# Vertical take-off survey drone: product brief

**Who it is for**
- Survey offices, inspection firms and university field labs that order from our catalogue.
- They map large sites where there is no runway. They need an electric fixed-wing drone that takes off and lands vertically.
- One person carries it in an estate car, sets it up and flies it.

**Goals**
- 150 aircraft a year.
- 2.5 hours in the air on one charge with our standard camera, with a reserve left for landing.
- Payload up to 2 kg.
- Take-off mass with the standard camera: 13.5 kg.

**Size and handling**
- Wingspan no more than 3.5 m.
- Packed for transport, no piece longer than 1.8 m.
- The wings go on and off without tools, with no wires to join by hand.
- Customers can change propellers, legs and motor electronics with hand tools.

**Must carry**
- Our mapping camera, looking straight down: body 74 x 104 x 50 mm, lens 56 mm diameter and 26 mm long, 620 g. It has two M3 threads 70 mm apart and takes 12 V, 10 W.

**Flight and ground**
- Pull-out at 3.8 g.
- Touchdown while drifting: 260 N on one foot, pushing up and aft.
- Stands on a 15° slope without tipping.
- Holds its heading while hovering in 8 m/s of wind.
- Keeps a true heading beside power lines and steel structures.

**Environment**
- 0 to 35 °C, light rain, dust and wet grass.

**Open**
- Layout, materials, processes and suppliers are the designer's choice.

The designer's answer:

**1. What the aircraft must lift**

My mass estimate is 15.8 kg with the 620 g camera, already above the 13.5 kg target. With 2 kg of payload it is 17.2 kg, or 169 N, so I size the hover for that: 42 N per rotor with four rotors. In a 3.8 g pull-out each outer wing carries 170 N beyond its own weight, acting about 900 mm from the centreline. The payload pulls with 2 kg x 3.8 g = 75 N.

**2. Separate propellers for hover and cruise**

Tilting rotors would save a motor. But by its pitch a 21 x 7 inch lift propeller needs about 7,000 rpm just to keep up with 21 m/s (21 / 0.178 m), and its motor, which reaches 6,290 at full thrust in the hover and 8,000 unloaded, would run near its limit. A coarser blade would spoil the hover, and the tilt hinge would carry full thrust. A tail-sitter would stand its 3 m wing up in the wind at landing. So four fixed rotors lift, and a 15 x 10 inch pusher cruises.

- Each lift motor gives 90 N. Four, leaning 5°, give 359 N, or 2.1 times the heaviest weight.
- Hover torque is about 0.032 N·m per newton, so 1.35 N·m against 1.5 rated and 2.9 peak.
- The outward lean adds sin 5° x 0.423 m = 0.037 N·m of yaw per newton, which doubles the yaw control.
- At 21 m/s the pusher turns at 5,000 rpm or more, so 410 W is at most 0.78 N·m against 1.2 rated.

**3. Booms on the wings, tail on the fuselage**

A tail carried on the booms would tie both wings together and have to be split at every packing. A T-tail on the fuselage leaves each wing free. The ventral fin is the third foot and keeps the pusher's blade tips 81 mm off level ground.

Each boom is a 25 x 22 mm carbon tube in two saddles, 157 mm apart. The weakest section is at the 13 mm slot for the motor leads. With both rotors at full thrust, about 31 N·m on 344 mm³ gives 90 MPa, before the rise at the slot's corners; the cut tube needs a proof load.

**4. Wings that join by hand**

- A 30 x 26 mm carbon joiner reaches 222 mm into each wing. Its stress at the root is 170 N x 732 mm / 1,155 mm³ = 108 MPa.
- One rotor alone twists the wing with 90 N x 0.445 m = 40 N·m. An incidence pin 122 mm behind the joiner takes this as 328 N. Its 0.1 mm of play allows about 0.05°.
- A toggle latch with a safety catch draws the wing home. A floating connector with guide pins mates on the way, with 108 A through poles rated at 140 A.

**5. Skins for 150 a year, and what they lack**

Laminated skins would be stiffer, but each needs hand lay-up and a cure. Injection tools for 1.2 m skins don't suit 150 sets. I form ASA sheet in hollow tools: 0.9 mm for the wing and 1.1 mm for the fuselage, in halves with joining strips behind the seams.

ASA alone is too soft in twist. A closed skin around 7,400 mm² would turn about 2.5° under 40 N·m between root and boom. So 0.3 mm carbon liners and two plywood webs, all with fibres at 45°, form a closed box there. I estimate 0.5°, still to be tested. Foam webs hold the skins against buckling, by my estimate up to 2.4 times the pull-out load.

ASA grows and carbon hardly does: without the liners' restraint, 284 mm x 95 millionths x 30 K = 0.8 mm. Each carbon tube in a wing is therefore bonded at one rib only, and the sleeve has 0.8 mm of end play.

**6. Energy, current and balance**

Two 44.4 V, 15 Ah packs hold 1,332 Wh. Keeping 15% back leaves 1,132 Wh: 2.5 h at 410 W, plus about 2.8 minutes of hover at 2,310 W. Two packs also split the 256 A peak between two 150 A plugs; one pack would need a far larger plug. Each pack supplies up to 135 A, only 5% above an even share. An uneven one could trip both in turn, so the autopilot must cap the total current; that limit is still to be set. Each pack's own protection opens on a short circuit. If that failed with nothing behind it, the leads could catch fire, so each pack also holds a 150 A fuse, which carries its 128 A share of the peak. The packs lie end to end, mostly ahead of the wing, which puts the balance point about 112 mm behind the root's leading edge, midway between the rotors.

**7. Control surfaces**

The servo arm and horn are both 22 mm, so servo torque equals hinge torque. With a hinge-moment coefficient of 0.25, an aileron needs about 0.08 N·m at 21 m/s, and the rudder and the elevator about the same; a 3.8 g pull-out, at some 34 m/s, takes 0.21. The servos are rated at 0.25 N·m and peak at 0.7.

**8. Legs that take drift**

The legs are 20 x 16 mm carbon tubes, splayed 25°. The 260 N touchdown gives about 70 MPa at the socket's mouth; the bolt hole 6 mm further in is still to be worked out. Each socket sits between two 6 mm plywood frames, so a push along the fuselage becomes forces in their planes. Aluminium bridges join left and right sockets.

**9. Heat, heading and rain**

- The lift controllers sit on finned plates in the rotors' air. I estimate 33 to 50 K above the air in the hover.
- Steel and motor currents disturb a compass. Two satellite receivers 693 mm apart give the heading instead.
- Foam gaskets seal the nose hatch, top hatch and wing connectors. The belly has a drain.

**Cables and hoses**

- Heavy leads are crimped on the bench and bolted to the distribution board through the top hatch. Nothing is soldered inside the fuselage.
- The lift motors' phase leads run inside the booms.
- In the tail cone, pusher power runs along the left and signals along the right.
- Servo leads and the tail cover's leads have slack for unplugging.
- Silicone hoses join the pitot and static ports to the airspeed sensor.

**Making**

- Large skins: vacuum-formed ASA, routed and painted. Hollow tools set the outside accurately.
- Covers, tips, fairings and complex ribs: sintered PA12. Hollows need a way out for the powder.
- Frames, flat ribs and longerons: laser-cut plywood with tabs and slots that locate them.
- Motor mounts, saddles and caps: milled 6061. Collars are turned; bridges and hub plates are laser-cut.
- Bought: carbon tubes and sheet, motors, controllers, propellers, servos, packs, latches, connectors and avionics.

**Assembly and service**

1. Bond the liners into the wing skins. Set ribs, webs and tubes in the lower skin, then close the upper.
2. Fit aileron, tip and servo, then pylon, boom, motors and controllers.
3. Build the inner frame with its boards, and close the fuselage halves on it.
4. Add fin parts, wing fairings, legs, cables, pusher, payload and covers.
5. Screw down the stabiliser, latch the wings, load the packs and fit the propellers. Plug the packs in last, so that no motor can start under a hand that fits a propeller. Leave the safety switch on safe until the nose hatch, which lies between the front propellers, is screwed shut.

A leg is released by its lower bolt, reached with a long driver from the belly opening. Four screws free a pylon cover and bare the controllers' plugs.

**Check against the brief**

- 150 a year: processes chosen for it; output to be tested.
- 2.5 h: to be tested; the energy sum only just closes, on an estimated 410 W. If cruise takes more or cold packs give less, they must grow. It will be shorter with 2 kg aboard.
- 2 kg payload: hover thrust met, 2.1 times the weight; mounting to be proof-loaded.
- 13.5 kg: missed, estimated at 15.8 kg. The packs alone weigh 5.4 kg. Taking the extra 2.3 kg out of them would leave 650 Wh above the reserve, or 1.3 h at 410 W after the same hover. So I ask the buyer: may it weigh 15.8 kg, or fly for less time?
- Span: met, 3.0 of 3.5 m. Longest packed piece: met, 1.58 of 1.8 m.
- One person with an estate car: to be tried at 15.8 kg.
- Wings without tools or loose wires: met, by a hand latch and a floating connector each.
- Hand-tool replacement: met; two screws hold a lift propeller, one bolt a leg, two screws a controller.
- Camera: met; its two threads fit the payload plate, and the belly hole clears the lens by 4 mm all round. The 12 V supply gives 18 W for its 10 and the radio's 5.
- 3.8 g and the 260 N touchdown: to be tested with a proof load.
- 15° slope: met. It tips at about 23°, with the balance point some 270 mm up and 116 mm inside the line of support.
- Heading in wind and near steel: to be tested.
- 0 to 35 °C, light rain, dust and wet grass: to be tested. If the rotors' air missed their plates, the lift controllers could reach 100 °C after about ten minutes; hover time must then be limited. The open ring round the lens lets in spray and dust: it needs a soft seal, which isn't in the model yet.

Trade-offs I accept:
- Ailerons and elevators are repaired with their whole panel.

Not accepted, and to be settled before release, as is the buyer's answer on mass:
- Flutter has not been worked out. It could break a wing in flight, so it needs a calculation and a ground vibration test; the ailerons may need balance weights, which the model that follows doesn't have.
- The rear blades pass only about 20 mm above the wing's trailing edge. If a hard touchdown can close that gap, the rear motors must move aft.
- The booms may rock near 20 Hz, which the autopilot must filter, once the frequency is measured.

design.py (build123d, millimetres) builds the pieces and their assembly, and ends with product, the parts list, where each made piece names the folder of its shop programs. Its other words: bodies: what moves as one, the first standing still; joins: how the copies of a body hold; joints: a tree, each at 0 in the pose drawn; loops: pins that close a linkage; cables: drawn only; order: each copy with the way it comes from, and how far; show: about six seconds of the product at work; yearly: how many are made in a year; spec: the ratings, loads, sizes and flows of such a product; drives: what moves each axis; tools: tool points with their payload; balances: it walks, flies, swims or balances. Part 1 of 5:

FILE: design.py
"""VTOL fixed-wing survey drone: four lift rotors on two booms, a tail pusher and a T-tail.

x runs along the span (the left wing is at +x), y aft from the wing's root leading edge, z up from the floor.
"""
import math
from functools import cache

from build123d import *


# ---------------------------------------------------------------- walls and gaps
BODY_WALL = 1.1
WING_WALL = 0.9
PRINT_WALL = 1.0
SILL_WALL = 1.2
PLY = 3
SEAM = 0.09  # each formed half ends this far short of its parting: the glue line
BOND = 0.15  # glue line between a skin and what is bonded into it
WING_INSIDE = WING_WALL + BOND
GAP = 0.4  # all round a hatch or cover
STRIP, STRIP_REACH = (16, 0.5), 6  # joining strips behind the seams: width and thickness, and how far they lap back from a leading edge
GASKET_T, GASKET_GAP, GASKET_BAND = 2, 1.3, (1, 4)  # foam: free, squeezed, and how far in from an opening's edge
EDGE, FIN_EDGE = 1.4, 1.6  # half the thickness of a trailing edge
M3_CLEAR, M4_CLEAR = 3.4, 4.5
SMALL_PILOT, SMALL_CLEAR = 1.7, 2.5  # for ST2.2 tapping screws
LARGE_PILOT = 2.3  # for ST2.9 tapping screws
CLINCH_HOLE = 4.2  # for M3 self-clinching nuts
M3_INSERT, M4_INSERT = (4, 6), (5, 8)  # heat-set inserts: diameter, length

# ---------------------------------------------------------------- fuselage
BODY = [  # y, half width, bottom, top, height of the widest line, fullness above and below it
    (-424, 5, 251, 261, 256, 2, 2),
    (-400, 26, 232, 279, 255, 2, 2.1),
    (-330, 62, 192, 310, 252, 2, 2.25),
    (-220, 87, 160, 339, 250, 2, 2.3),
    (-100, 96, 146, 352, 250, 2, 2.3),
    (50, 95, 150, 352, 252, 2.1, 2.3),
    (150, 87, 163, 346, 255, 2.2, 2.3),
    (280, 71, 182, 333, 258, 2.2, 2.3),
    (450, 53, 199, 318, 260, 2.1, 2.2),
    (650, 41, 213, 309, 262, 2, 2.1),
    (850, 33, 229, 303, 266, 2, 2),
    (1050, 28, 243, 299, 271, 2, 2),
]
NOSE_Y, NOSE_Z = BODY[0][0], BODY[0][4]
TAIL_Y, TAIL_Z = BODY[-1][0], BODY[-1][4]
FIN = [(284, 700, 1038, 26), (310, 766, 1038, 25), (340, 806, 1037, 23), (370, 830, 1037, 22), (402, 844, 1037, 21)]  # z, leading edge, trailing edge, thickness
VENTRAL = [(0, 934, 1061, 11), (250, 640, 1027, 27)]
FIN_TOP, FIN_FOOT = 381, 9  # where cap and shoe take over
FIN_SPAR_Y, FIN_SPAR, FIN_SPAR_Z = 951, (8, 6), (5, 386)
FIN_SPAR_HOLE = FIN_SPAR[0] + 0.2
CUT_R = 10.5  # corners of the large openings
SILL_UNDER, SILL_BEHIND = 5, 7  # a sill's width under the hatch and behind the skin
HATCH_Z, HATCH_BEND_Y, HATCH_R = 270, -165, 110  # the nose hatch's seam: level, then an arc up to the spine
HATCH_WALL, TONGUE_Y, TONGUE_PLAY = 1, (-92, -69, -58), 0.5
BOW_UNDER, BOW_WALL, BOW_RAMP = 7, 1.8, 0.3  # the bow's width under the hatch, and the slope that leads the hatch's gasket onto it
HATCH_SCREW, STATIC_PORT = (-305, 280), (-300, 252)  # y, z on each side
PORT_D, PORT_HEAD, PORT_LENGTH = 5, (12, 1.5), 8.5
NIPPLE, HOSE_D = (3.2, 5), 4  # for silicone hose 4 x 2.5
DRAIN, DRAIN_D = (-90, -84), 3  # at the lowest place of the belly: y, angle from the widest line
PITOT_SHANK, PITOT_CONE, AIR_BORE, NOSE_PLUG_L = (5, 18), (10, 4, 4), 2, 11
TOP_HATCH = ((52, 340), (272, 323))  # ends of its seam, y and z
TOP_SCREWS = (60, 263)  # y
BELLY_COVER = ((84, 190), (284, 212))
BELLY_SCREWS = (91, 278)  # y
TAIL_COVER = (880, 266, 128, 44)  # middle y and z, length, height; on the right side
TAIL_SCREWS = (823, 937)  # y
TAIL_FRAME = (808, 960)  # from, to
FIN_ROOT_RELIEF = (0.3, 15)  # depth and half width, where the formed skin stays thick at the fins' roots
TAIL_PLATE, TAIL_PLATE_T, TAIL_PLATE_SCREWS = (34, 92), 1.5, (23, 82)  # cools the pusher's controller, in the middle of the tail cover
TAIL_FINS, TAIL_FIN, TAIL_FIN_PITCH = 3, (1.2, 64, 8), 6  # on that plate, from each long edge inward: how many, their size, their pitch
BODY_STRIPS = ((-405, 70.9, -1), (299, 672, -1), (-43.5, 44, 1), (299, 745, 1))  # from, to, along the keel (-1) or the spine (1)
FIN_STRIP_Z, VENTRAL_STRIP_Z = (314, 371), (19, 208)
SHOE_SCREW = (960.3, 5)  # y and z of its seat
ROOT_WINDOW = (152, 313, 54, 20)  # for the wing's wires: middle y and z, length, height

# ---------------------------------------------------------------- inner frame
NOSE_FRAME_Y, MAIN_FRAME_Y, REAR_FRAME_Y, CONE_FRAME_Y = -321, 70.9, 296, 560  # front faces
LEG_FRAME_T = 6
FLOOR_Z, FLOOR_W, FLOOR_NOSE_W = 213, 115, 98
LONGERON_W = 12
TRAY_Z, TRAY_W = 262, 120
SHELF_Z, SHELF_W, SHELF_L = 232, 48, 66
TAB_W, TAB_PLAY = 40, 0.15
BATTERY = (111, 165, 75)  # 36 upright 21700 cells in eight staggered rows of five and four, 108.5 x 153.5, the protection board at one end, and the fuse upright beside the last row of four
BATTERY_Y = (-208, -42)  # middles; they put the balance point at 39% of the mean chord
STRAP_Y, STRAP_W, STRAP_T = (BATTERY_Y[0], -96), 20, 1.2
KEEL_X, KEEL_DEEP, KEEL_TABS, SMALL_TAB = 36, 18, (-262, -150), 16
STOP_Y, STOP, STOP_TAB_X = (BATTERY_Y[0] - BATTERY[1] / 2 - 0.5 - PLY, BATTERY_Y[1] + BATTERY[1] / 2 + 0.5), (70, 22), 22
SMALL_GROMMET, TAIL_GROMMET, LARGE_GROMMET = (12, 8, 16), (16, 12, 20), (20, 15, 25)  # hole, bore, flange
TRAY_WAY, CONE_WAYS = (45, 286), ((16, 259.5), (-13.5, 271))  # grommets: x and y in the tray; x and z in the cone frame, for power and for signals
PLUG_X, PLUG_Z, PLUG_SIZE, PLUG_PITCH = 21, 312, (32, 16), 16  # anti-spark battery plugs
# Both boards are screwed on from below, inside the belly's opening; their wires are bolted and plugged under the top hatch.
DISTRIBUTION, DISTRIBUTION_HOLES, REGULATOR, REGULATOR_HOLES = (84, 62), (76, 54), (104, 62), (96, 44)
BOARD_T, BOARD_HOLE_D, SPACER_H = 2, 3.2, 8
# Where wires meet the boards, from each board's middle: plus, then minus.
BATTERY_PADS, WING_PADS = ((7.5, -18), (29, -18)), ((19, 9), (28, 23))  # a terminal on each side; a straight key reaches them all behind the sleeve
TERMINAL, TERMINAL_M, TERMINAL_THREAD = (9, 7), 5, 6.5  # press-fit power terminals: side and height, thread, its depth
TERMINAL_PINS, TERMINAL_PITCH, TERMINAL_PIN, TERMINAL_HOLE = 4, 2.54, (1.1, 3.5), 1.475  # pins along a side; a square pin's side and length; the hole, whose plating its corners cut into
LUG_PALM, LUG_BARREL, LUG_REACH = (11, 2), (6.8, 4.8, 9), 20.5  # crimped lugs for 8 AWG: width and thickness; diameter, bore and length; from the screw to the mouth
PUSHER_OUT, XT60, XT60_PITCH, XT60_HOLE, XT60_GRIP = (31, -4), (15.6, 8.2, 16), 7.2, 4.5, 8  # the pusher's plug: its place, its socket's size, the poles, the part that is held
FEED_OUT, SENSE_OUT = (6, 24), (-35, 0)  # on the distribution board; a feed on each side
FEED_IN, RAIL_OUT = (46, -11), tuple((16 * k, -24.5) for k in range(-2, 3))  # on the regulator board
PACK_VOLTS, RAILS = 44.4, ((5, 1.5), (7.4, 4), (12, 1.5), (7.4, 4), (5, 1.5))  # volts, amperes
LIFT_AMPS, PUSHER_AMPS, FEED_AMPS = 54, 40, 2.5  # at full throttle, and with all rails fully loaded
DISTRIBUTION_Y, REGULATOR_Y, AUTOPILOT_Y = 130, 245, 187
AUTOPILOT, AUTOPILOT_PAD = (70, 45, 20), 3
RADIO_X, RADIO_Y = 51, 183
GNSS, GNSS_Y = (40, 40, 13), (-365, 328)
CAMERA_Y, CAMERA, LENS = 160, (74, 104, 50), (56, 26)
DAMPER_PITCH, DAMPER_H = (96, 104), 12
PAYLOAD_PLATE = (106, 114, 2)
CAMERA_SCREW_PITCH = 70
SERVICE_PAD_Z, AERIAL_Y, SWITCH_Y = 172, 262, 238  # a flat under the belly cover
KNUCKLE_DROP, WHIP_L = 16, 116

# ---------------------------------------------------------------- legs
LEG_Y, FOOT_X, FOOT_R, LEG_SPLAY = -62, 142, 12, 25
LEG_TUBE, LEG_L = (20, 16), 210
SOCKET, SOCKET_L, SOCKET_BOLTS = 25, 25, (6, 19)
LEG_BORE, LEG_LEAD_IN = LEG_TUBE[0] + 0.1, 0.5
FRONT_FRAME_Y, LEG_FRAME_Y = LEG_Y - SOCKET / 2 - LEG_FRAME_T, LEG_Y + SOCKET / 2  # the sockets lie between these two frames
FRONT_FRAME_TOP = 290
BRIDGE_T, BRIDGE_R = 2, 6

# ---------------------------------------------------------------- wing; z from its chord plane
WING_Z = 311
WING = [(168, 0, 284, 40, 7), (1402, 35, 241, 27, 5)]  # x, leading edge, trailing edge, thickness, camber
ROOT_X, TIP_X = WING[0][0], WING[1][0]
SKIN_X = (ROOT_X + 0.3, TIP_X - SEAM)
WING_TIP = [  # x, z, upturn, leading edge, trailing edge, thickness, camber
    (TIP_X, 0, 0, *WING[1][1:]),
    (1430, -1, 0, 36, 240, 25, 4.5),
    (1457, -1, 6, 47, 240, 21, 4),
    (1479, 2, 22, 94, 245, 14, 2.5),
    (1493, 11, 45, 172, 256, 8, 1),
    (1499, 25, 60, 240, 268, 3.5, 0),
]
FAIRING = [(34, -80, 345, 46, 1.5), (72, -40, 318, 45, 3), (104, -13, 297, 42, 5.6), (135, -2, 287, 40, 7), WING[0]]
SPAR_Y, SPAR_Z = 90, 6.5
JOINER, JOINER_L = (30, 26), 780
SLEEVE, SLEEVE_END = (32, 30.1), 452  # it ends at the boom rib's thick inner cheek
GROWTH_PLAY = 0.8  # at the ends of sleeve and joiner: the inner wing's skins move 0.8 on the carbon in 30 K
SLEEVE_X = (ROOT_X + GROWTH_PLAY, SLEEVE_END - 0.5)
SPAR, SPAR_X = (20, 16), (JOINER_L / 2 + GROWTH_PLAY, 1388.5)
RIB_X = (320, 660, 1040, 1210, 1375)
# The incidence pins slide in a second tube through the fuselage. One jig sets both tubes, and each wing's sleeve and pin, while their glue cures
PIN_Y, PIN_Z, PIN, PIN_L, REAR_SLEEVE = 212, 4.7, (13.9, 10), 60, (18, 14)
# A torque box takes each boom's pitching moment to the root: carbon laminate inside both skins, and plywood for the first and the last inner web,
# all with their fibres at 45 degrees. One rotor's 40 N m twists it 0.5 degrees
LINER_T, LINER_Y, BOX_SLOT = 0.3, (54, 232), 3  # the laminate's thickness, its front and back; how deep the plywood webs stand in root rib and boom rib
LINED = WING_INSIDE + LINER_T + BOND
INNER_WEB_Y, OUTER_WEB_Y = (62, 118, 172, 224), (62, 107, 149, 192)  # webs between the skins, inboard and outboard of the boom
WEB_T, WEB_LAP_Z, WEB_X = 5, 4, (185, 1392)  # thickness, where webs and ribs are halved into each other, innermost and outermost ends
WEB_WAY = (395, 4.7, 76, 16)  # for the rear controller's leads, in the third inner web: middle x and z, length, height
WING_PLUG_Y, WING_PLUG_Z, WING_PLUG = 152, 5.5, (14, 58, 12)
PLUG_FLANGE, PLUG_SEAT, PLUG_SCREW_PITCH, PLUG_FLOAT = (2, 78), 5, 68, 0.8  # thickness and length, depth of its seat; the socket floats this far each way
ROOT_WEB, ROOT_FLANGE, ROOT_GASKET_W = 4, 12, 3
ROOT_GASKET = (PLUG_FLANGE[1] + 2 * PLUG_FLOAT + 0.8, WING_PLUG[2] + 2 * PLUG_FLOAT + 0.8)  # its opening
WIRE_WAYS, WIRE_WAY = (132, 186), (22, 12)  # through the boom rib: y, and a size that lets the plugs pass
LATCH_X, LATCH_Y = 181, 143  # the lever's pivot
LATCH_SCREWS, LATCH_REACH, CATCH_SCREWS = (-13, -20.5), 17, (7, 10)  # the bail screws 2 in and 2 out from this reach, 0.25 for half a turn
LATCH_PRELOAD = 0.3  # on each wing the bail is set this much short of its hook: the lever takes 8 N to lift from its stop
SPIGOT = 8  # of the tips

# ---------------------------------------------------------------- stabiliser; z from its chord plane
STAB_Z, STAB_TE = 400, 1042
STAB = [(0, 838, 22), (30, 843, 21.6), (130, 874, 18.3), (346, 946, 10.5)]  # x, leading edge, thickness
STAB_X = STAB[-1][0]
STAB_TIP = [(STAB_X, 0, 0, 946, STAB_TE, 10.5, 0), (366, 0.5, 6, 957, 1043, 9, 0), (384, 4, 20, 980, 1046, 6.5, 0), (397, 12, 38, 1020, 1050, 3.5, 0)]
STAB_SCREWS, STAB_POSTS = (877, 977), (10.9, 8.2)  # y; half heights of the posts that they clamp
STAB_POST_HOLE, STAB_WIRE_HOLE = 9, 12.5
STAB_PADS = (19, 14)  # the posts stand on pads as wide as the fin
STAB_SPAR_Y, STAB_SPAR, STAB_RIB_X, STAB_WIRE_Y = 964, (6, 4), 190, 895
STAB_WEB_Y, STAB_WEB_END, STAB_CHEEK_X = (912, 950), (200, 300), 12  # foam webs between the skins, their outer ends, and the core's cheeks
TAIL_PLUG_D, TAIL_PLUG_L, TAIL_PLUG_Z = 9, (12, 9), -12  # diameter, lengths of socket and plug, where they meet
TAIL_PLUG_FLANGE, TAIL_PLUG_WAY = (11.5, 2), 14

# ---------------------------------------------------------------- control surfaces
AILERON_X, AILERON_L, AILERON_CHORD, AILERON_R, AILERON_Z = 856, 543, 47, 7.9, 3.2  # chord behind the hinge, nose radius, hinge height
AILERON_ROD = (6, 4)
ELEVATOR_Y, ELEVATOR_X, ELEVATOR_R = 1002, 28, (5.9, 4.9)
ELEVATOR_PIN, ELEVATOR_PIN_X = (1.5, 10), 35  # a cross pin clocks each half on the rod
RUDDER_Y, RUDDER_Z, RUDDER_R, RUDDER_HORN_Z = 972, (FIN_FOOT + 0.4, 224), 6, 135
TAIL_ROD = (5, 3)
AILERON_REACH, ELEVATOR_REACH = (11, 8.5), 6.5  # of the rods into their bearings; the outer ends have room for the skins to shrink in the cold
NOSE_GAP, END_PLAY, BEARING_PLAY = 1.2, 0.3, 0.3
STAB_SKIN_END = ELEVATOR_Y - ELEVATOR_R[0] - NOSE_GAP
HORN, HORN_T, LINK = 22, 2, 64  # arm of horn and servo, their thickness, length of the link
BALL_D, BALL_OUT, SOCKET_REACH, PUSHROD_L = 4.8, 4.2, 16, 50
SERVO = (35, 30, 10)  # slim wing servo: along its shaft, across, thick
SERVO_MIDDLE = (19, 7)  # of the case, from the arm's face and the shaft
SERVO_LUG_PITCH = 38
PLUG_GRIP = 0.02  # a plug's nose is this much larger than its socket
SERVO_PLUG, SERVO_PLUG_X, SERVO_OUTLET = (3.5, 6, 7), 4, 9
SERVO_BAY = (15, LINK + 7, 54, 52)  # the cover: middle along the hinge and ahead of it, sizes
SERVO_COVER_SCREWS = (46, 44)

# ---------------------------------------------------------------- booms and drives
BOOM_X, BOOM_Z, BOOM = 480, -19, (25, 22)  # z from the wing's chord plane
ROTOR_Y = (-311, 535)
CANT = 5  # the lift motors lean outward, which doubles the yaw torque in the hover
PARKED = (-1, -4, 1, 4)  # angles of the propellers: front left, rear left, front right, rear right
SADDLE_Y = (48, 205)
CLAMP_W, CLAMP_L, CLAMP_TOP, CLAMP_SPLIT = 38, 20, 15.5, 0.4
CLAMP_SCREW_X, CAP_R, CAP_EAR = 15.8, 15.5, 10
DOWEL, DOWEL_HOLE = (3, 5), 2.97
MOUNT_R, MOUNT_TOP, MOUNT_CLAMP_Y, MOUNT_CHAMFER = 34, 6, 48, 8
MOUNT_WINDOW_Y, MOUNT_WINDOW_R, MOUNT_BORE, MOUNT_VENT, MOUNT_VENT_R = 21, 4.5, 14, 12, 24.5
PYLON = [  # as BODY, from the boom's axis
    (6.5, 15.5, -15.5, 15.5, 0, 2, 2),
    (34, 22.5, -19, 24, 0, 4, 4),
    (88, 23, -33, 26, 0, 5, 6),
    (200, 23, -33, 25, 0, 5, 6),
    (240, 22.5, -32, 20, 0, 4, 5),
    (280, 18.5, -21, 16.5, 0, 2.4, 2.6),
    (316, 15.5, -15.5, 15.5, 0, 2, 2),
]
PYLON_SCREW_X, PYLON_SCREW_Y = 18.3, (67, 249)
BOOM_WINDOW = (125, 40, 224)  # in the lower skin: middle y, width, length
COLLAR_D, COLLAR_L = 32, 28
ESC, ESC_Y, ESC_SCREW_PITCH = (30, 54, 14), (111, 205), 30
ESC_PLUG, ESC_PLUG_AT, ESC_POLES = (7, 17, 7), (-14.7, 19), (-5.5, -0.5, 5)  # its place on the controller; plus, minus and pulse along it
BULLET, BULLET_PIN, BULLET_PITCH = (5, 8), (4, 8), 5.2  # the phases' plugs
COOLING_FINS, COOLING_FIN, COOLING_PITCH = 6, (0.8, 142, 24), 7  # under the controllers' plate, back to its rear end: how many, their size, their pitch
ESC_PLATE, ESC_PLATE_Z = ((COOLING_FINS - 1) * COOLING_PITCH + COOLING_FIN[0], 168, 2), -33.5
ESC_PLATE_Y, ESC_PLATE_SCREW_PITCH = sum(ESC_Y) / 2, 160
BOOM_SLOT = (13, 32, 4)  # the motors' leads enter here: width, length, corners
LIFT_MOTOR_D, LIFT_MOTOR_SEAT, LIFT_MOTOR_H, LIFT_MOTOR_PCD = 68.6, 31, 36.3, 32
PROP_PILOT, PROP_PCD, PROP_HUB, PROP_PLATE_T = 10, 20, (30, 8), 2
LIFT_BLADE = [(8, 20, 8, 6), (30, 25, 18, 5), (55, 40, 21, 4.4), (85, 46, 18, 4), (140, 39, 11.5, 3.2), (200, 28, 8, 2.4), (250, 18, 6.5, 1.7), (266, 11, 6, 1.3)]  # 21 x 7 in: radius, chord, pitch angle, thickness
PUSHER_BLADE = [(6, 16, 30, 9), (28, 22, 38, 6.5), (60, 31, 34, 4.5), (100, 31, 22, 3.5), (150, 23, 15, 2.4), (180, 14, 12.7, 1.6), (190, 7, 12, 1.2)]  # 15 x 10 in
LIFT_CONING = 0.005
PUSHER_D, PUSHER_L, PUSHER_SEAT, PUSHER_SHAFT, PUSHER_PCD = 50, 58, 68, 8, 30
PUSHER_HUB, PUSHER_WASHER_T, PUSHER_PARKED = (28, 15), 3, 31
CUP_FLANGE, CUP_SPIGOT, CUP_BORE = (56, 3), (48.4, 12), 41  # pusher mount
CUP_HOLE, CUP_HOLE_PCD, CUP_CENTRE = 8, 31, 12  # for lightness, and for the shaft's clip
FIREWALL_RING_L = 38
PUSHER_OUTLET, PUSHER_OUTLET_Z = (2, 12, 5), 4  # the leads leave the motor's base on its left side
LEAD_WAY = (24.8, 1025, TAIL_Z)  # and enter the tail cone through a grommet, sunk in the firewall ring

UP, DOWN = (Align.CENTER, Align.CENTER, Align.MIN), (Align.CENTER, Align.CENTER, Align.MAX)
SUBTRACT, INTERSECT = Mode.SUBTRACT, Mode.INTERSECT
FAR = 2000


# ================================================================ outlines and smooth bodies
def blend(rows, at):
    """The row at a station, on curves that pass through the given rows and never overshoot them."""
    rates = [[(v - u) / (b[0] - a[0]) for u, v in zip(a, b)] for a, b in zip(rows, rows[1:])]
    slopes = [rates[0], *([2 * p * q / (p + q) if p * q > 0 else 0 for p, q in zip(a, b)] for a, b in zip(rates, rates[1:])), rates[-1]]
    k = max(0, min(len(rows) - 2, sum(r[0] <= at for r in rows) - 1))
    h = rows[k + 1][0] - rows[k][0]
    t = (at - rows[k][0]) / h
    return [(1 + 2 * t) * (1 - t) ** 2 * a + t * (1 - t) ** 2 * h * p + t * t * (3 - 2 * t) * b + t * t * (t - 1) * h * q for a, b, p, q in zip(rows[k], rows[k + 1], slopes[k], slopes[k + 1])]


def stations(start, end, count, crowd=1.0):
    return [start + (end - start) * (k / (count - 1)) ** crowd for k in range(count)]


def hull_point(rows, y, angle, inset=0.0):
    """A point of a rounded hull, at an angle from its widest line and inset from its outside."""
    _, half, bottom, top, mid, above, below = blend(rows, y)
    lean = [math.hypot(1, b - a) for a, b in zip(blend(rows, y - 0.5), blend(rows, y + 0.5))]
    c, s = math.cos(math.radians(angle)), math.sin(math.radians(angle))
    n, high = (above, top - mid - inset * lean[3]) if s > 0 else (below, mid - bottom - inset * lean[2])
    r = (abs(c) ** n + abs(s) ** n) ** (-1 / n)
    return Vector((half - inset * lean[1]) * r * c, y, mid + high * r * s)


def hull_section(rows, y, inset=0.0):
    return Wire([Edge.make_spline([hull_point(rows, y, 15 * k - 90, inset) for k in range(24)], periodic=True, parameters=list(range(25)))])


def body_side(y, z):
    """Where the fuselage's left side lies at y and z."""
    _, half, bottom, top, mid, above, below = blend(BODY, y)
    n, high = (above, top - mid) if z > mid else (below, mid - bottom)
    return Vector(half * (1 - (abs(z - mid) / high) ** n) ** (1 / n), y, z)


def foil_height(s, thick, camber):
    """Height of a four-digit NACA section at s * s of its chord; s is negative on the underside."""
    u = s * s
    half = 5 * thick * (0.2969 * abs(s) - 0.126 * u - 0.3516 * u**2 + 0.2843 * u**3 - 0.1036 * u**4)
    return math.copysign(half, s) + camber * (u * (0.8 - u) / 0.16 if u < 0.4 else (1 - u) * (u + 0.2) / 0.36)


def foil(plane, lead, trail, thick, camber=0.0, inset=0.0, lean=1.0, edge=EDGE):
    """A wing section along the plane's x, inset from its outside; lean allows for a swept nose."""
    lead += inset * lean
    chord = trail - lead
    last = math.sqrt(1 - max(inset, (inset + 0.25 - edge) * chord / thick) / chord)
    points = [plane.from_local_coords((lead + chord * s * s, foil_height(s, thick, camber) + edge * s * abs(s) - inset * math.tanh(5 * s))) for s in stations(last, -last, 25)]
    return Wire([Edge.make_spline(points, parameters=list(range(25))), Edge.make_line(points[-1], points[0])])


def span_plane(x, z=0.0, upturn=0.0):
    return Plane((x, 0, z), (0, 1, 0), (math.cos(math.radians(upturn)), 0, math.sin(math.radians(upturn))))


def level_plane(z):
    return Plane((0, 0, z), (0, 1, 0), (0, 0, 1))


def frame_plane(y):
    """Across the fuselage, seen from the nose: its x and y are the aircraft's x and z."""
    return Plane.XZ.offset(-y)


def slab(x=(-FAR, FAR), y=(-FAR, FAR), z=(-FAR, FAR)):
    return Solid.make_box(x[1] - x[0], y[1] - y[0], z[1] - z[0], Plane((x[0], y[0], z[0])))


def prism(sketch, place, start, end):
    """A sketch drawn out from start to end along the z of a place."""
    return [place * Solid.extrude(Pos(0, 0, start) * face, (0, 0, end - start)) for face in sketch.faces()]


def through_side(sketch, start=-200, end=200):
    """An outline in y and z, carried along x."""
    return prism(sketch, Plane.YZ.location, start, end)


def rounded(x, y, length, width, radius):
    with BuildSketch() as outline:
        with Locations((x, y)):
            RectangleRounded(length, width, radius)
    return outline.sketch


def facing(point, normal):
    return Plane(point, z_dir=normal).location


def across(place, flip="y"):
    """The place on the other side of the aircraft, for a piece that is symmetric along its own x, y or z."""
    plane = Plane(place)
    origin, x_dir, z_dir = (Vector(-v.X, v.Y, v.Z) for v in (plane.origin, plane.x_dir, plane.z_dir))
    return Plane(origin, -x_dir if flip == "x" else x_dir, -z_dir if flip == "z" else z_dir).location


def keyed(width, height, key):
    """The section of a plug: two corners are cut off at its -x side."""
    with BuildSketch() as section:
        Rectangle(width, height)
        chamfer(section.vertices().group_by(Axis.X)[0], key)
    return section.sketch


def both(places, flip="y"):
    """Places on the left, then the same on the right."""
    return [*places, *(across(place, flip) for place in places)]


def grid(x_pitch, y_pitch):
    return [Pos(i * x_pitch / 2, j * y_pitch / 2) for j in (-1, 1) for i in (-1, 1)]


def ring(circle, count=4, start=45):
    return [Rot(0, 0, start + 360 * k / count) * Pos(circle / 2, 0) for k in range(count)]


def mirrored(piece):
    with BuildPart() as other:
        add(piece)
        mirror(about=Plane.YZ, mode=Mode.REPLACE)
    return other.part


@cache
def body(inset=0.0):
    past = 0.3 if inset else 0
    blunt = 4 if inset > 3 else 0  # a deep layer ends short of the nose
    return Solid.make_loft([hull_section(BODY, y, inset) for y in stations(NOSE_Y - past + blunt, TAIL_Y + past, 31, 1.5)])


def fin_section(rows, z, inset=0.0):
    lean = math.hypot(1, blend(rows, z + 0.5)[1] - blend(rows, z - 0.5)[1])
    return foil(level_plane(z), *blend(rows, z)[1:], 0, inset, lean, FIN_EDGE)


@cache
def fin(inset=0.0):
    return Solid.make_loft([fin_section(FIN, z, inset) for z in stations(FIN[0][0] - inset, FIN[-1][0] + inset, 7)])


@cache
def ventral_fin(inset=0.0):
    return Solid.make_loft([fin_section(VENTRAL, z, inset) for z in (VENTRAL[0][0] - inset, VENTRAL[1][0] + inset)])


@cache
def fuselage(inset=0.0):
    return body(inset).fuse(fin(inset), ventral_fin(inset))


@cache
def body_layer(outer, inner):
    return body(outer) - body(inner)


def wing_section(x, inset=0.0):
    return foil(span_plane(x), *blend(WING, x)[1:], inset)


def wing_top(x, y):
    _, lead, trail, thick, camber = blend(WING, x)
    u = (y - lead) / (trail - lead)
    return Vector(x, y, foil_height(math.sqrt(u), thick, camber) + EDGE * u)


@cache
def wing(inset=0.0):
    return Solid.make_loft([wing_section(x, inset) for x in (ROOT_X - 10 - inset, TIP_X + 10 + inset)])


def free_height(inside, x, y, width=0.0):
    """The lowest and the highest z that is free between two skins, over a width along the chord."""
    heights = [sorted(hit.Z for hit, _ in inside.find_intersection_points(Axis((x, y + way * width / 2, 0), (0, 0, 1)))) for way in (-1, 1)]
    return max(h[0] for h in heights), min(h[-1] for h in heights)


def stab_row(x):
    return blend([(-x0, *rest) for x0, *rest in STAB[:0:-1]] + STAB, x)


def stab_section(x, inset=0.0):
    _, lead, thick = stab_row(x)
    return foil(span_plane(x), lead, STAB_TE, thick, 0, inset)


@cache
def stabiliser(inset=0.0):
    return Solid.make_loft([stab_section(x, inset) for x in stations(-STAB_X - 10 - inset, STAB_X + 10 + inset, 19)])


def tip_body(rows, inset=0.0, count=None):
    """An upturned tip, or the first count of its sections."""
    rows = [(k, *row) for k, row in enumerate(rows)]
    sections = []
    for at in stations(0, len(rows) - 1, 2 * len(rows))[:count]:
        (_, x, z, upturn, *section), before, after = (blend(rows, at + step) for step in (0, -0.05, 0.05))
        lean = math.hypot(1, (after[4] - before[4]) / math.dist(before[1:3], after[1:3]))
        sections.append(foil(span_plane(x, z, upturn), *section, inset, lean))
    return Solid.make_loft(sections)


def fairing_body(inset=0.0):
    return Solid.make_loft([foil(span_plane(x), *blend(FAIRING, x)[1:], inset, 1.5) for x in stations(FAIRING[0][0] - inset, ROOT_X + inset, 7)])


@cache
def pylon_body(inset=0.0):
    return Solid.make_loft([hull_section(PYLON, y, inset) for y in stations(PYLON[0][0] - inset, PYLON[-1][0] + inset, 19)])


def wedge(radius, chord, inset=0.0):
    """Section of a control surface: a round nose about the hinge, and flat flanks back to the trailing edge along +x."""
    r, tail = radius - inset, max(EDGE - inset, 0.3)
    length = chord - max(inset, (inset + tail - EDGE) * chord / (radius - EDGE))
    turn = math.atan2(tail, length) + math.acos(r / math.hypot(length, tail))
    x, y = r * math.cos(turn), r * math.sin(turn)
    with BuildSketch() as section:
        with BuildLine():
            ThreePointArc((x, y), (-r, 0), (x, -y))
            Polyline((x, -y), (length, -tail), (length, tail), (x, y))
        make_face()
    return section.sketch


def nose_band(edge, reach):
    """All that lies up to a reach behind a leading edge, which is given as points of span and y."""
    with BuildSketch() as band:
        Polygon(*[(at, y - 20) for at, y in edge], *[(at, y + reach) for at, y in edge[::-1]], align=None)
    return band.sketch


def wing_nose(grow=0.0):
    return prism(nose_band([blend(WING, x)[:2] for x in (ROOT_X + 12.5, TIP_X - SPIGOT - 0.5)], STRIP_REACH + grow), Location(), -40, 40)


# ---------------------------------------------------------------- openings in the fuselage, seen from the side
def nose_opening(grow=0.0):
    r, z = HATCH_R + grow, HATCH_Z + HATCH_R
    with BuildSketch() as outline:
        with BuildLine():
            CenterArc((HATCH_BEND_Y, z), r, -90, 90)
            Polyline((HATCH_BEND_Y + r, z), (NOSE_Y - 30, z), (NOSE_Y - 30, z - r), (HATCH_BEND_Y, z - r))
        make_face()
    return outline.sketch


def seam_opening(ends, way, grow=0.0):
    """All that lies above (way 1) or below (-1) a straight seam."""
    (y0, z0), (y1, z1) = ends
    y0, y1, z0, z1 = y0 - grow, y1 + grow, z0 - way * grow, z1 - way * grow
    clear = ends[0][1] + way * 65
    with BuildSketch() as outline:
        Polygon(*[(y0, z0), (y1, z1), (y1, clear), (y0, clear)][::way], align=None)
        fillet(outline.vertices().sort_by(Axis.Y)[::way][:2], CUT_R + grow)
    return outline.sketch


def top_opening(grow=0.0):
    return seam_opening(TOP_HATCH, 1, grow)


def belly_opening(grow=0.0):
    return seam_opening(BELLY_COVER, -1, grow)


def tail_opening(grow=0.0):
    y, z, length, height = TAIL_COVER
    return rounded(y, z, length + 2 * grow, height + 2 * grow, CUT_R + grow)


def rudder_opening():
    front, top = RUDDER_Y - RUDDER_R - NOSE_GAP, RUDDER_Z[1] + 1
    return rounded(front + 60, top - 130, 120, 260, 2.1)


def side_windows():
    """Ways for both sleeves, wing wires and leg."""
    leg_z = 172
    with BuildSketch() as windows:
        add(rounded(*ROOT_WINDOW, 6))
        add(rounded(LEG_Y, leg_z, LEG_TUBE[0] + 2, 21, 9))
        with Locations((SPAR_Y, WING_Z + SPAR_Z)):
            Circle(SLEEVE[0] / 2 + BOND)
        with Locations((PIN_Y, WING_Z + PIN_Z)):
            Circle(REAR_SLEEVE[0] / 2 + BOND)
    return windows.sketch


def lead_window():
    """Round the grommet for the pusher's leads."""
    with BuildSketch() as window:
        with Locations(LEAD_WAY[1:]):
            Circle(TAIL_GROMMET[2] / 2 + 0.5)
    return window.sketch


# ================================================================ places
ON_WING, ON_STAB = Pos(0, 0, WING_Z), Pos(0, 0, STAB_Z)
ALONG_X, ALONG_Y = Rot(0, 90, 0), Rot(-90, 0, 0)
OVER = Rot(0, 180, 0)


def on_side(y, z, lift=0.0):
    """On the fuselage's left side, z pointing out."""
    normal = (body_side(y + 1, z) - body_side(y - 1, z)).cross(body_side(y, z + 1) - body_side(y, z - 1)).normalized()
    return facing(body_side(y, z) + normal * lift, normal)


def on_spine(y, angle, lift=0.0):
    """On top of the fuselage (90) or under it (-90), z pointing out."""
    run = hull_point(BODY, y + 1, angle) - hull_point(BODY, y - 1, angle)
    normal = Vector(0, -run.Z, run.Y).normalized() * (angle / 90)
    return facing(hull_point(BODY, y, angle) + normal * lift, normal)


PAD = 0.3  # flat seats for screw heads stand this much above a curved cover
SILL_FACE = BODY_WALL + BOND
NOSE_REBATE, TOP_REBATE = HATCH_WALL + GASKET_GAP, BODY_WALL + GASKET_GAP  # the gaskets' seats, from the outside
DRAIN_SEAT = facing(hull_point(BODY, *DRAIN), (0, 0, -1))
HATCH_SEATS = both([on_side(*HATCH_SCREW, 0.02)])
HATCH_BOW = Pos(0, HATCH_BEND_Y, HATCH_Z) * Rot(38, 0, 0)
PORT_SEATS = both([on_side(*STATIC_PORT, 0.1)])
TOP_SEATS = [on_spine(y, 90, PAD) for y in TOP_SCREWS]
BELLY_SEATS = [on_spine(y, -90, PAD) for y in BELLY_SCREWS]
TAIL_SEATS = [across(on_side(y, TAIL_COVER[1], PAD)) for y in TAIL_SCREWS]
COVER_SEATS = [*TOP_SEATS, *BELLY_SEATS, *TAIL_SEATS]
INSERT_SINK = Pos(0, 0, -PAD - SILL_FACE - 0.2)  # from a screw's seat to its insert in the sill
CUP_SCREW_Y = TAIL_Y - CUP_SPIGOT[1] / 2
CUP_SCREW_R = blend(BODY, CUP_SCREW_Y)[1] + 0.2
PUSHER = Pos(0, TAIL_Y + SEAM + CUP_FLANGE[1], TAIL_Z) * ALONG_Y  # the motor's base
CUP_SCREW_DEPTH = SEAM + CUP_FLANGE[1] + CUP_SPIGOT[1] / 2
CUP_SEATS = [PUSHER * Pos(0, 0, -CUP_SCREW_DEPTH) * place * ALONG_X for place in ring(2 * CUP_SCREW_R)]
PUSHER_ROTOR = PUSHER * Rot(0, 0, PUSHER_PARKED)
LEAD_SEAT = Pos(*LEAD_WAY) * ALONG_X
tail_side = [body_side(TAIL_COVER[0] + step, TAIL_COVER[1]).X for step in (-1, 0, 1)]
TAIL_TAPER = math.degrees(math.atan2(tail_side[0] - tail_side[2], 2))
TAIL_ESC = Pos(TAIL_PLATE_T - tail_side[1], *TAIL_COVER[:2]) * Rot(0, 0, -TAIL_TAPER) * Plane((0, 0, 0), (0, 0, 1), (1, 0, 0)).location  # its phases point forward
TAIL_PLATE_HOLES = grid(*TAIL_PLATE_SCREWS)[::3]
SHOE_SEAT = Pos(0, *SHOE_SCREW) * OVER
BELLY_SLOPE = math.degrees(math.atan2(BELLY_COVER[1][1] - BELLY_COVER[0][1], BELLY_COVER[1][0] - BELLY_COVER[0][0]))
LONGERON = Pos(0, BELLY_COVER[0][0], BELLY_COVER[0][1] + SILL_BEHIND + 1) * Rot(BELLY_SLOPE, 0, 0)  # its underside, just above the belly's sill

TAIL_PLUG = ON_STAB * Pos(0, STAB_WIRE_Y, TAIL_PLUG_Z)
STAB_INSERTS = [Pos(0, y, STAB_Z - height) for y, height in zip(STAB_SCREWS, STAB_POSTS)]

LEG = Pos(FOOT_X, LEG_Y, FOOT_R) * Rot(0, -LEG_SPLAY, 0)  # from the foot's centre, z up the leg
LEG_SOCKET = LEG * Pos(0, 0, LEG_L - SOCKET_L)
LEG_GRIP = SOCKET + 2 * (LEG_FRAME_T + BRIDGE_T)
LEG_BOLTS = both([LEG_SOCKET * Pos(0, LEG_GRIP / 2, z) * ALONG_Y for z in SOCKET_BOLTS])  # from behind: left low, left high, right low, right high
LEG_HOLES = [(bolt.position.X, bolt.position.Z) for bolt in LEG_BOLTS]

TRAY_TOP, FLOOR_TOP = TRAY_Z + PLY, FLOOR_Z + PLY
BOARD_Z = TRAY_TOP + SPACER_H
BOARD_POSTS = [Pos(0, y, 0) * hole for y, holes in ((DISTRIBUTION_Y, DISTRIBUTION_HOLES), (REGULATOR_Y, REGULATOR_HOLES)) for hole in grid(*holes)]
ON_DISTRIBUTION = Pos(0, DISTRIBUTION_Y, BOARD_Z + BOARD_T)
TERMINAL_PADS = [(way * x, y) for pads in (BATTERY_PADS, WING_PADS) for way in (1, -1) for x, y in pads]  # the packs', then the wings'; left, then right; plus, then minus
TERMINAL_GRID = GridLocations(TERMINAL_PITCH, TERMINAL_PITCH, TERMINAL_PINS, TERMINAL_PINS).local_locations
TERMINALS = [ON_DISTRIBUTION * Pos(*pad) for pad in TERMINAL_PADS]
LUGS = [terminal * Pos(0, 0, TERMINAL[1]) * Rot(0, 0, turn) for terminal, turn in zip(TERMINALS, (-90, -90, -90, -90, 0, 0, 180, 180))]  # the packs' point forward, the wings' outboard
XT60_POLES = [Pos(way * XT60_PITCH / 2, 0) for way in (-1, 1)]  # plus and minus
PUSHER_SOCKET = ON_DISTRIBUTION * Pos(*PUSHER_OUT)
DAMPERS = [Pos(0, CAMERA_Y, TRAY_Z) * hole for hole in grid(*DAMPER_PITCH)]
PLATE_Z = TRAY_Z - DAMPER_H - PAYLOAD_PLATE[2]
CAMERA_HOLES = [Pos(0, way * CAMERA_SCREW_PITCH / 2) for way in (-1, 1)]
BATTERY_PLUGS = both([Pos(PLUG_X, LEG_FRAME_Y, PLUG_Z)], "z")  # the right one is turned over, so that key and plus lie inboard on both
BATTERY_POLES = [Pos(way * PLUG_PITCH / 2, 0, 0) for way in (-1, 1)]  # plus, on the keyed side, and minus
AERIAL = Pos(0, AERIAL_Y, SERVICE_PAD_Z)
SERVICE_PAD_T = 2

ON_BOOM = Pos(BOOM_X, 0, BOOM_Z)  # in the wing
BOOM_AXIS = ON_WING * ON_BOOM
BOOM_ENDS = (ROTOR_Y[0] + MOUNT_CLAMP_Y - CLAMP_L / 2, ROTOR_Y[1] - MOUNT_CLAMP_Y + CLAMP_L / 2)
MOUNTS = both([BOOM_AXIS * Pos(0, y) * Rot(0, CANT, 0) * Rot(0, 0, turn) for y, turn in zip(ROTOR_Y, (0, 180))], "x")  # front left, rear left, front right, rear right
MOTORS = [mount * Pos(0, 0, MOUNT_TOP) for mount in MOUNTS]
ROTOR_AXES = [Plane(motor).z_dir for motor in MOTORS]
ROTORS = [motor * Rot(0, 0, 90 + angle) for motor, angle in zip(MOTORS, PARKED)]
PROP_SEATS = [rotor * Pos(0, 0, LIFT_MOTOR_SEAT) for rotor in ROTORS]
SADDLES = both([BOOM_AXIS * Pos(0, y) for y in SADDLE_Y], "x")
MOUNT_SEAT_Y = MOUNT_CLAMP_Y - CLAMP_L / 2 - MOUNT_WINDOW_R - 1  # where the boom's seat runs out
MOUNT_VENTS = ring(2 * MOUNT_VENT_R, start=180)[:3]
MOUNT_CLAMPS = [mount * Pos(0, MOUNT_CLAMP_Y) for mount in MOUNTS]
CLAMP_HOLES = [Pos(way * CLAMP_SCREW_X, 0) for way in (-1, 1)]
ESCS = [*both([BOOM_AXIS * Pos(0, y, ESC_PLATE_Z) * Rot(0, 0, turn) for y, turn in zip(ESC_Y, (0, 180))], "x"), TAIL_ESC]
ESC_GRIPS = (*[ESC_PLATE[2]] * 4, TAIL_PLATE_T)
ESC_SOCKET = Pos(*ESC_PLUG_AT, ESC[2])
BULLET_SEATS = [Pos(k * BULLET_PITCH, ESC[1] / 2, ESC[2] / 2) * ALONG_Y for k in (-1, 0, 1)]
ESC_HOLES = [Pos(0, way * ESC_SCREW_PITCH / 2) for way in (-1, 1)]
PYLON_HOLES = [Pos(way * PYLON_SCREW_X, y) for y in PYLON_SCREW_Y for way in (-1, 1)]
PYLON_GRIP = 3
ESC_PLATE_HOLES = [Pos(0, way * ESC_PLATE_SCREW_PITCH / 2) for way in (-1, 1)]
HANGERS = [Pos(0, ESC_PLATE_Y) * hole for hole in ESC_PLATE_HOLES]  # on the boom

WING_JOINT = Pos(ROOT_X, WING_PLUG_Y, WING_PLUG_Z)  # in the wing: where plug and socket meet
PLUG_HOLES = [Pos(0, way * PLUG_SCREW_PITCH / 2, 0) for way in (-1, 1)]

latch_foot = wing_top(LATCH_X + 8, LATCH_Y)
latch_run = (wing_top(LATCH_X, LATCH_Y) - wing_top(LATCH_X + 16, LATCH_Y)).normalized()
latch_normal = latch_run.cross(wing_top(LATCH_X + 8, LATCH_Y - 1) - wing_top(LATCH_X + 8, LATCH_Y + 1)).normalized()
LATCH = Plane(latch_foot + latch_run * 8 + latch_normal * 0.06, latch_run, latch_normal).location  # in the wing
CATCH = LATCH * Pos(LATCH_REACH + LATCH_PRELOAD, 0, 0)
LATCH_HOLES = [LATCH * Pos(x, 0) for x in LATCH_SCREWS]
CATCH_HOLES = [CATCH * Pos(CATCH_SCREWS[0], way * CATCH_SCREWS[1] / 2) for way in (-1, 1)]

# A hinge's frame lies on its axis at the horn: x along the axis, y forward, z out on the side of the linkage.
AILERON_SWEEP = math.degrees(math.atan2(WING[0][2] - WING[1][2], TIP_X - ROOT_X))
AILERON_HINGE = Pos(AILERON_X, blend(WING, AILERON_X)[2] - AILERON_CHORD, AILERON_Z) * Rot(0, 0, -AILERON_SWEEP) * Rot(180, 0, 0)  # in the wing
AILERON = AILERON_HINGE * Rot(-math.degrees(math.atan2(AILERON_Z, AILERON_CHORD)), 0, 0) * Plane((0, 0, 0), (0, -1, 0), (1, 0, 0)).location  # x aft, z outboard
AILERON_RIB_Z = (0, AILERON_L / 2, AILERON_L - PLY)
ELEVATOR_HINGE = Pos(ELEVATOR_X, ELEVATOR_Y, 0) * Rot(180, 0, 0)  # in the stabiliser
ELEVATOR_PINS = [Pos(way * ELEVATOR_PIN_X, ELEVATOR_Y, -ELEVATOR_PIN[1] / 2 - 0.5) for way in (1, -1)]
RUDDER_HINGE = Plane((0, RUDDER_Y, RUDDER_HORN_Z), (0, 0, 1), (1, 0, 0)).location  # mirrored in the aircraft: the linkage is on the right
HINGES = [ON_WING * AILERON_HINGE, ON_WING * AILERON_HINGE, ON_STAB * ELEVATOR_HINGE, RUDDER_HINGE]
SERVO_LUGS = [Pos(SERVO_MIDDLE[0], LINK + SERVO_MIDDLE[1] + way * SERVO_LUG_PITCH / 2) for way in (-1, 1)]
SERVO_SOCKET = Pos(SERVO_PLUG_X, SERVO_MIDDLE[1] + SERVO[1] / 2, 0)  # in the servo
SERVO_COVER_HOLES = [Pos(*SERVO_BAY[:2]) * hole for hole in grid(*SERVO_COVER_SCREWS)]


def at_hinges(places, flip="y"):
    """The places at each hinge: left aileron, right aileron, elevator, rudder."""
    return [across(hinge * place, flip) if k % 2 else hinge * place for k, hinge in enumerate(HINGES) for place in places]


def cover_seats(surface, hinge):
    """Seats of a servo cover's screws, just above the skin."""
    out = Plane(hinge).z_dir
    hits = [max((hit for hit, _ in surface.find_intersection_points(Axis((hinge * hole).position, out))), key=out.dot) for hole in SERVO_COVER_HOLES]
    return [facing(hit + out * PAD, out) for hit in hits]


def servo_window(grow=0.0):
    x, y, length, width = SERVO_BAY
    return rounded(x, y, length + 2 * grow, width + 2 * grow, 4 + grow)


def aileron_opening():
    """Seen from the hinge's frame."""
    return rounded(-HORN_T - 1.5 + 300, AILERON_R + NOSE_GAP - 50, 600, 100, 2.5)


def boom_window():
    return rounded(BOOM_X, *BOOM_WINDOW, 4)


def stab_pad(number, grow=0.0):
    return rounded(0, STAB_SCREWS[number], STAB_PADS[number] + 2 * grow, STAB_POST_HOLE - 0.6 + 2 * grow, 2 + grow)


def beside_servo(x, y):
    """The wing's x where a web at y meets a face of the servo rib, which lies at x along the aileron's hinge."""
    sweep = math.radians(AILERON_SWEEP)
    return AILERON_X + x / math.cos(sweep) + (y - AILERON_HINGE.position.Y) * math.tan(sweep)


CHEEK_X = (SLEEVE_END - BOND, BOOM_X + BOOM_WINDOW[1] / 2 + 4 + BOND)  # just outside the boom rib

LINER_X = (SKIN_X[0], BOOM_X - BOOM_WINDOW[1] / 2 - 0.2)
BOX_X, BOX_Y = (ROOT_X + ROOT_FLANGE - BOX_SLOT, SLEEVE_END + BOX_SLOT), (INNER_WEB_Y[0], INNER_WEB_Y[-1])
WEBS = [  # y, from, to, thickness; their ends place the servo rib, and their slots the other ribs
    *((y, *BOX_X, PLY) if y in BOX_Y else (y, WEB_X[0], CHEEK_X[0], WEB_T) for y in INNER_WEB_Y),
    *((y, CHEEK_X[1], WEB_X[1], WEB_T) for y in OUTER_WEB_Y[:2]),
    *((y, CHEEK_X[1], beside_servo(x, y), WEB_T) for y, x in zip(OUTER_WEB_Y[2:], (-15.25, -14.25))),
    (OUTER_WEB_Y[2], beside_servo(45.25, OUTER_WEB_Y[2]), WEB_X[1], WEB_T),
]
STAB_WEBS = [  # y, from, to: on the left from the servo's bay, then on the right from the core's cheek
    (y, start + BOND, end) for start in (ELEVATOR_X + SERVO_BAY[0] + SERVO_BAY[2] / 2 + 3, STAB_CHEEK_X + 1) for y, end in zip(STAB_WEB_Y, STAB_WEB_END)
]


# ================================================================ fuselage
@cache
def fuselage_half():
    with BuildPart() as half:
        add(fuselage())
        add(fuselage(BODY_WALL), mode=SUBTRACT)
        for blade in (fin, ventral_fin):  # the sheet rounds the inner edge where a fin meets the body
            add(body(BODY_WALL - 0.5) & blade(BODY_WALL - 0.5), mode=SUBTRACT)
            add(body(BODY_WALL - 0.7) & blade(BODY_WALL - 0.7) & slab(y=(FIN_SPAR_Y, FAR)), mode=SUBTRACT)
        add(slab(x=(SEAM, FAR), z=(FIN_FOOT, FIN_TOP)), mode=INTERSECT)
        for opening in (nose_opening(), top_opening(), belly_opening(), rudder_opening(), side_windows()):
            add(through_side(opening), mode=SUBTRACT)
        with Locations(PORT_SEATS[0]):
            Cylinder(PORT_D / 2 + 0.1, 8, mode=SUBTRACT)
        with Locations(CUP_SEATS[0], CUP_SEATS[3]):
            Cylinder(M3_CLEAR / 2, 8, mode=SUBTRACT)
        with Locations(DRAIN_SEAT):
            Cylinder(DRAIN_D / 2, 8, mode=SUBTRACT)
    return half.part


def make_fuselage_left():
    with BuildPart() as half:
        add(fuselage_half())
        add(through_side(lead_window()), mode=SUBTRACT)
    return half.part


def make_fuselage_right():
    with BuildPart() as half:
        add(fuselage_half())
        add(through_side(tail_opening()), mode=SUBTRACT)
        add(prism(servo_window(), RUDDER_HINGE, 0, 30), mode=SUBTRACT)
        mirror(about=Plane.YZ, mode=Mode.REPLACE)
    return half.part


def panel(opening, seats, start=-200, end=200):
    """A hatch: the fuselage's own surface inside an opening, with flat seats for its screws."""
    with BuildPart() as hatch:
        add(body_layer(0, BODY_WALL))
        add(through_side(opening(-GAP), start, end), mode=INTERSECT)
        with Locations(*seats):
            Cylinder(3.6, PAD + 0.8, align=DOWN)
            Cylinder(M3_CLEAR / 2, 8, mode=SUBTRACT)
    return hatch.part


def insert_bosses(seats):
    with BuildPart() as bosses:
        with Locations(*[seat * INSERT_SINK for seat in seats]):
            Cylinder(4.2, M3_INSERT[1] + 1, align=DOWN)
    return bosses.part


def insert_holes(seats):
    with BuildPart() as holes:
        with Locations(*[seat * INSERT_SINK for seat in seats]):
            Cylinder(M3_INSERT[0] / 2, 20)
    return holes.part


def sill(opening, seats, ends=0, rebate=0, under=SILL_UNDER, wall=SILL_WALL):
    """The ledge that is bonded behind an opening's edge; ends: how far it reaches in at front and back; rebate: the depth of a gasket's seat."""
    span = opening().bounding_box()
    with BuildSketch() as clear:
        add(opening(-under))
        if ends:
            with Locations((span.center().X, span.center().Y)):
                Rectangle(span.size.X - 2 * ends, 400, mode=INTERSECT)
        else:
            with Locations((seats[0].position.Y, seats[0].position.Z - 3)):
                Circle(9, mode=SUBTRACT)
    with BuildPart() as ledge:
        add(body_layer(SILL_FACE, (rebate or SILL_FACE) + wall))
        add(through_side(opening(SILL_BEHIND)), mode=INTERSECT)
        add(through_side(clear.sketch), mode=SUBTRACT)
        if rebate:
            with BuildPart(mode=SUBTRACT):
                add(body_layer(0, rebate))
                add(through_side(opening(0.3)), mode=INTERSECT)
                with Locations(*seats):  # the screws draw the hatch down on these
                    Cylinder(4, 12, mode=SUBTRACT)
        add(insert_bosses(seats))
        add(insert_holes(seats), mode=SUBTRACT)
    return ledge.part


def hatch_gasket(opening, depth):
    """Drawn free, and so into the piece that squeezes it by a third."""
    with BuildPart() as gasket:
        add(body_layer(depth, depth + GASKET_T))
        add(through_side(opening(-GASKET_BAND[0])), mode=INTERSECT)
        add(through_side(opening(-GASKET_BAND[1])), mode=SUBTRACT)
    return gasket.part


def make_nose_gasket():
    return hatch_gasket(nose_opening, HATCH_WALL)  # stuck into the hatch


def make_top_gasket():
    return hatch_gasket(top_opening, TOP_REBATE - GASKET_T)  # stuck on the sill


def make_nose_hatch():
    with BuildPart() as hatch:
        add(body_layer(0, HATCH_WALL))
        add(through_side(nose_opening(-GAP)), mode=INTERSECT)
        with Locations(*HATCH_SEATS):
            Cylinder(M3_CLEAR / 2, 8, mode=SUBTRACT)
    return hatch.part


def make_hatch_tongue():
    spine, (start, step, end) = blend(BODY, TONGUE_Y[1])[3], TONGUE_Y
    top = spine - NOSE_REBATE - BOW_WALL - TONGUE_PLAY
    with BuildPart() as tongue:  # bonded into the hatch, it hooks under the bow
        with BuildSketch(Plane.YZ):
            Polygon((start, spine + 2), (start, spine - 3.5), (step - 4, top - 2.6), (end, top - 2.6), (end, top - 1.4), (end - 4, top), (step, top), (step, spine + 2), align=None)
        extrude(amount=8, both=True)
        add(body(HATCH_WALL + BOND), mode=INTERSECT)
    return tongue.part


def make_nose_sill():
    with BuildPart() as ledge:
        add(sill(nose_opening, HATCH_SEATS, rebate=NOSE_REBATE))
        add(slab(y=(NOSE_Y + NOSE_PLUG_L + 1, HATCH_BEND_Y - BOND)), mode=INTERSECT)
    return ledge.part


def bow_point(angle, under, depth):
    """At an angle from the widest line, this far under the hatch from its rear seam, and this deep."""
    y = HATCH_BEND_Y
    for _ in range(4):
        y = HATCH_BEND_Y + math.sqrt((HATCH_R - under) ** 2 - (HATCH_Z + HATCH_R - hull_point(BODY, y, angle, depth).Z) ** 2)
    return hull_point(BODY, y, angle, depth)


def make_hatch_bow():
    start, end = GASKET_BAND[1] - 1, BOW_UNDER + 1
    high, low = (NOSE_REBATE + BOW_RAMP * (under - GASKET_BAND[1]) for under in (start, end))
    ramp = Solid.make_loft([Wire.make_polygon([bow_point(angle, *corner) for corner in ((start, high), (end, low), (end, high))]) for angle in stations(22, 158, 18)])
    with BuildPart() as bow:  # the sill behind the hatch, drawn lying down
        add(HATCH_BOW.inverse() * (sill(nose_opening, HATCH_SEATS, 0, NOSE_REBATE, BOW_UNDER, BOW_WALL) & slab(y=(HATCH_BEND_Y, 0))))
        add(HATCH_BOW.inverse() * ramp, mode=SUBTRACT)
    return bow.part


def make_top_hatch():
    return panel(top_opening, TOP_SEATS)


def make_top_sill():
    ends, flange = 14, (1.6, 4)
    edge = [body_side(y, blend(TOP_HATCH, y)[1] + SILL_UNDER + TOP_REBATE + SILL_WALL / 2) for y in stations(TOP_HATCH[0][0] + ends, TOP_HATCH[1][0] - ends, 5)]
    with BuildPart() as ledge:
        add(sill(top_opening, TOP_SEATS, ends, TOP_REBATE))
        with BuildPart():  # a flange down each side, behind the sleeve, keeps the opening's edges straight
            with BuildSketch(Plane.XY.offset(WING_Z)):
                Polygon(*[(p.X + flange[0], p.Y) for p in edge[1:]], *[(-p.X - flange[0], p.Y) for p in edge[:0:-1]], align=None)
            extrude(amount=60)
            add(through_side(top_opening(flange[1])), mode=INTERSECT)
            add(body(TOP_REBATE + SILL_WALL / 2), mode=INTERSECT)
        with BuildSketch(Plane.XY.offset(WING_Z)):  # squares off the inner edge
            Polygon(*[(p.X, p.Y) for p in edge], *[(-p.X, p.Y) for p in edge[::-1]], align=None)
        extrude(amount=60, mode=SUBTRACT)
        with Locations(ON_WING * Pos(0, SPAR_Y, SPAR_Z) * ALONG_X):
            Cylinder(SLEEVE[0] / 2 + 1, 2 * ROOT_X, mode=SUBTRACT)
        with Locations(ON_WING * Pos(0, PIN_Y, PIN_Z) * ALONG_X):
            Cylinder(REAR_SLEEVE[0] / 2 + 0.5, 2 * ROOT_X, mode=SUBTRACT)
    return ledge.part


def make_belly_cover():
    pad = ((AERIAL_Y + SWITCH_Y) / 2, AERIAL_Y - SWITCH_Y + 18)
    with BuildPart() as cover:
        add(panel(belly_opening, BELLY_SEATS))
        with BuildPart() as blister:  # a flat for aerial and safety switch
            with BuildSketch(Plane.XY.offset(SERVICE_PAD_Z)):
                with Locations((0, pad[0])):
                    SlotOverall(pad[1], 18, rotation=90)
            extrude(amount=12)
            add(body(BODY_WALL / 2), mode=SUBTRACT)
        with BuildSketch(Plane.XY.offset(SERVICE_PAD_Z + SERVICE_PAD_T)):
            with Locations((0, pad[0])):
                SlotOverall(pad[1] - 3, 15, rotation=90)
        extrude(amount=14, mode=SUBTRACT)
        with Locations((0, AERIAL_Y, SERVICE_PAD_Z)):
            Cylinder(3.25, 10, mode=SUBTRACT)  # SMA bulkhead jack
        with Locations((0, SWITCH_Y, SERVICE_PAD_Z)):
            Cylinder(4.1, 10, mode=SUBTRACT)
        with Locations((0, CAMERA_Y, SERVICE_PAD_Z)):
            Cylinder(LENS[0] / 2 + 4, 40, mode=SUBTRACT)
    return cover.part


def make_belly_sill():
    return sill(belly_opening, BELLY_SEATS, 13)


def make_tail_cover():
    land = rounded(0, 0, *TAIL_PLATE, 4)
    with BuildPart() as cover:
        add(panel(tail_opening, TAIL_SEATS, -200, 0))
        add(prism(land, TAIL_ESC, -10, 0), mode=SUBTRACT)
        add(prism(rounded(0, 0, TAIL_PLATE[0] + 1, TAIL_PLATE[1] + 2, 4.5), TAIL_ESC, 0, 4))  # a flat for the cooling plate
        add(prism(rounded(0, 0, ESC[0] + 1, TAIL_PLATE_SCREWS[1] - 8, 2), TAIL_ESC, -1, 10), mode=SUBTRACT)
        with Locations(*[TAIL_ESC * hole for hole in TAIL_PLATE_HOLES]):
            Cylinder(3, 7, align=UP)
            Cylinder(SMALL_PILOT / 2, 20, mode=SUBTRACT)
    return cover.part


def make_tail_plate():
    width, length = (size - GAP for size in TAIL_PLATE)
    middle_fin = (width - TAIL_FIN[0] - (TAIL_FINS - 1) * TAIL_FIN_PITCH) / 2
    with BuildPart() as plate:  # carries the pusher's controller on heat paste and cools it in the airstream
        with BuildSketch():
            RectangleRounded(width, length, 3.8)
            with Locations(*TAIL_PLATE_HOLES):  # wide, for the nylon to grow in the heat
                Circle(SMALL_CLEAR / 2 + 0.25, mode=SUBTRACT)
            with Locations(*ESC_HOLES):
                Circle(M3_CLEAR / 2, mode=SUBTRACT)
        extrude(amount=TAIL_PLATE_T)
        with Locations((-middle_fin, 0), (middle_fin, 0)), GridLocations(TAIL_FIN_PITCH, 0, TAIL_FINS, 1):  # the controller's screws lie between the two sets
            Box(*TAIL_FIN, align=DOWN)
    return plate.part
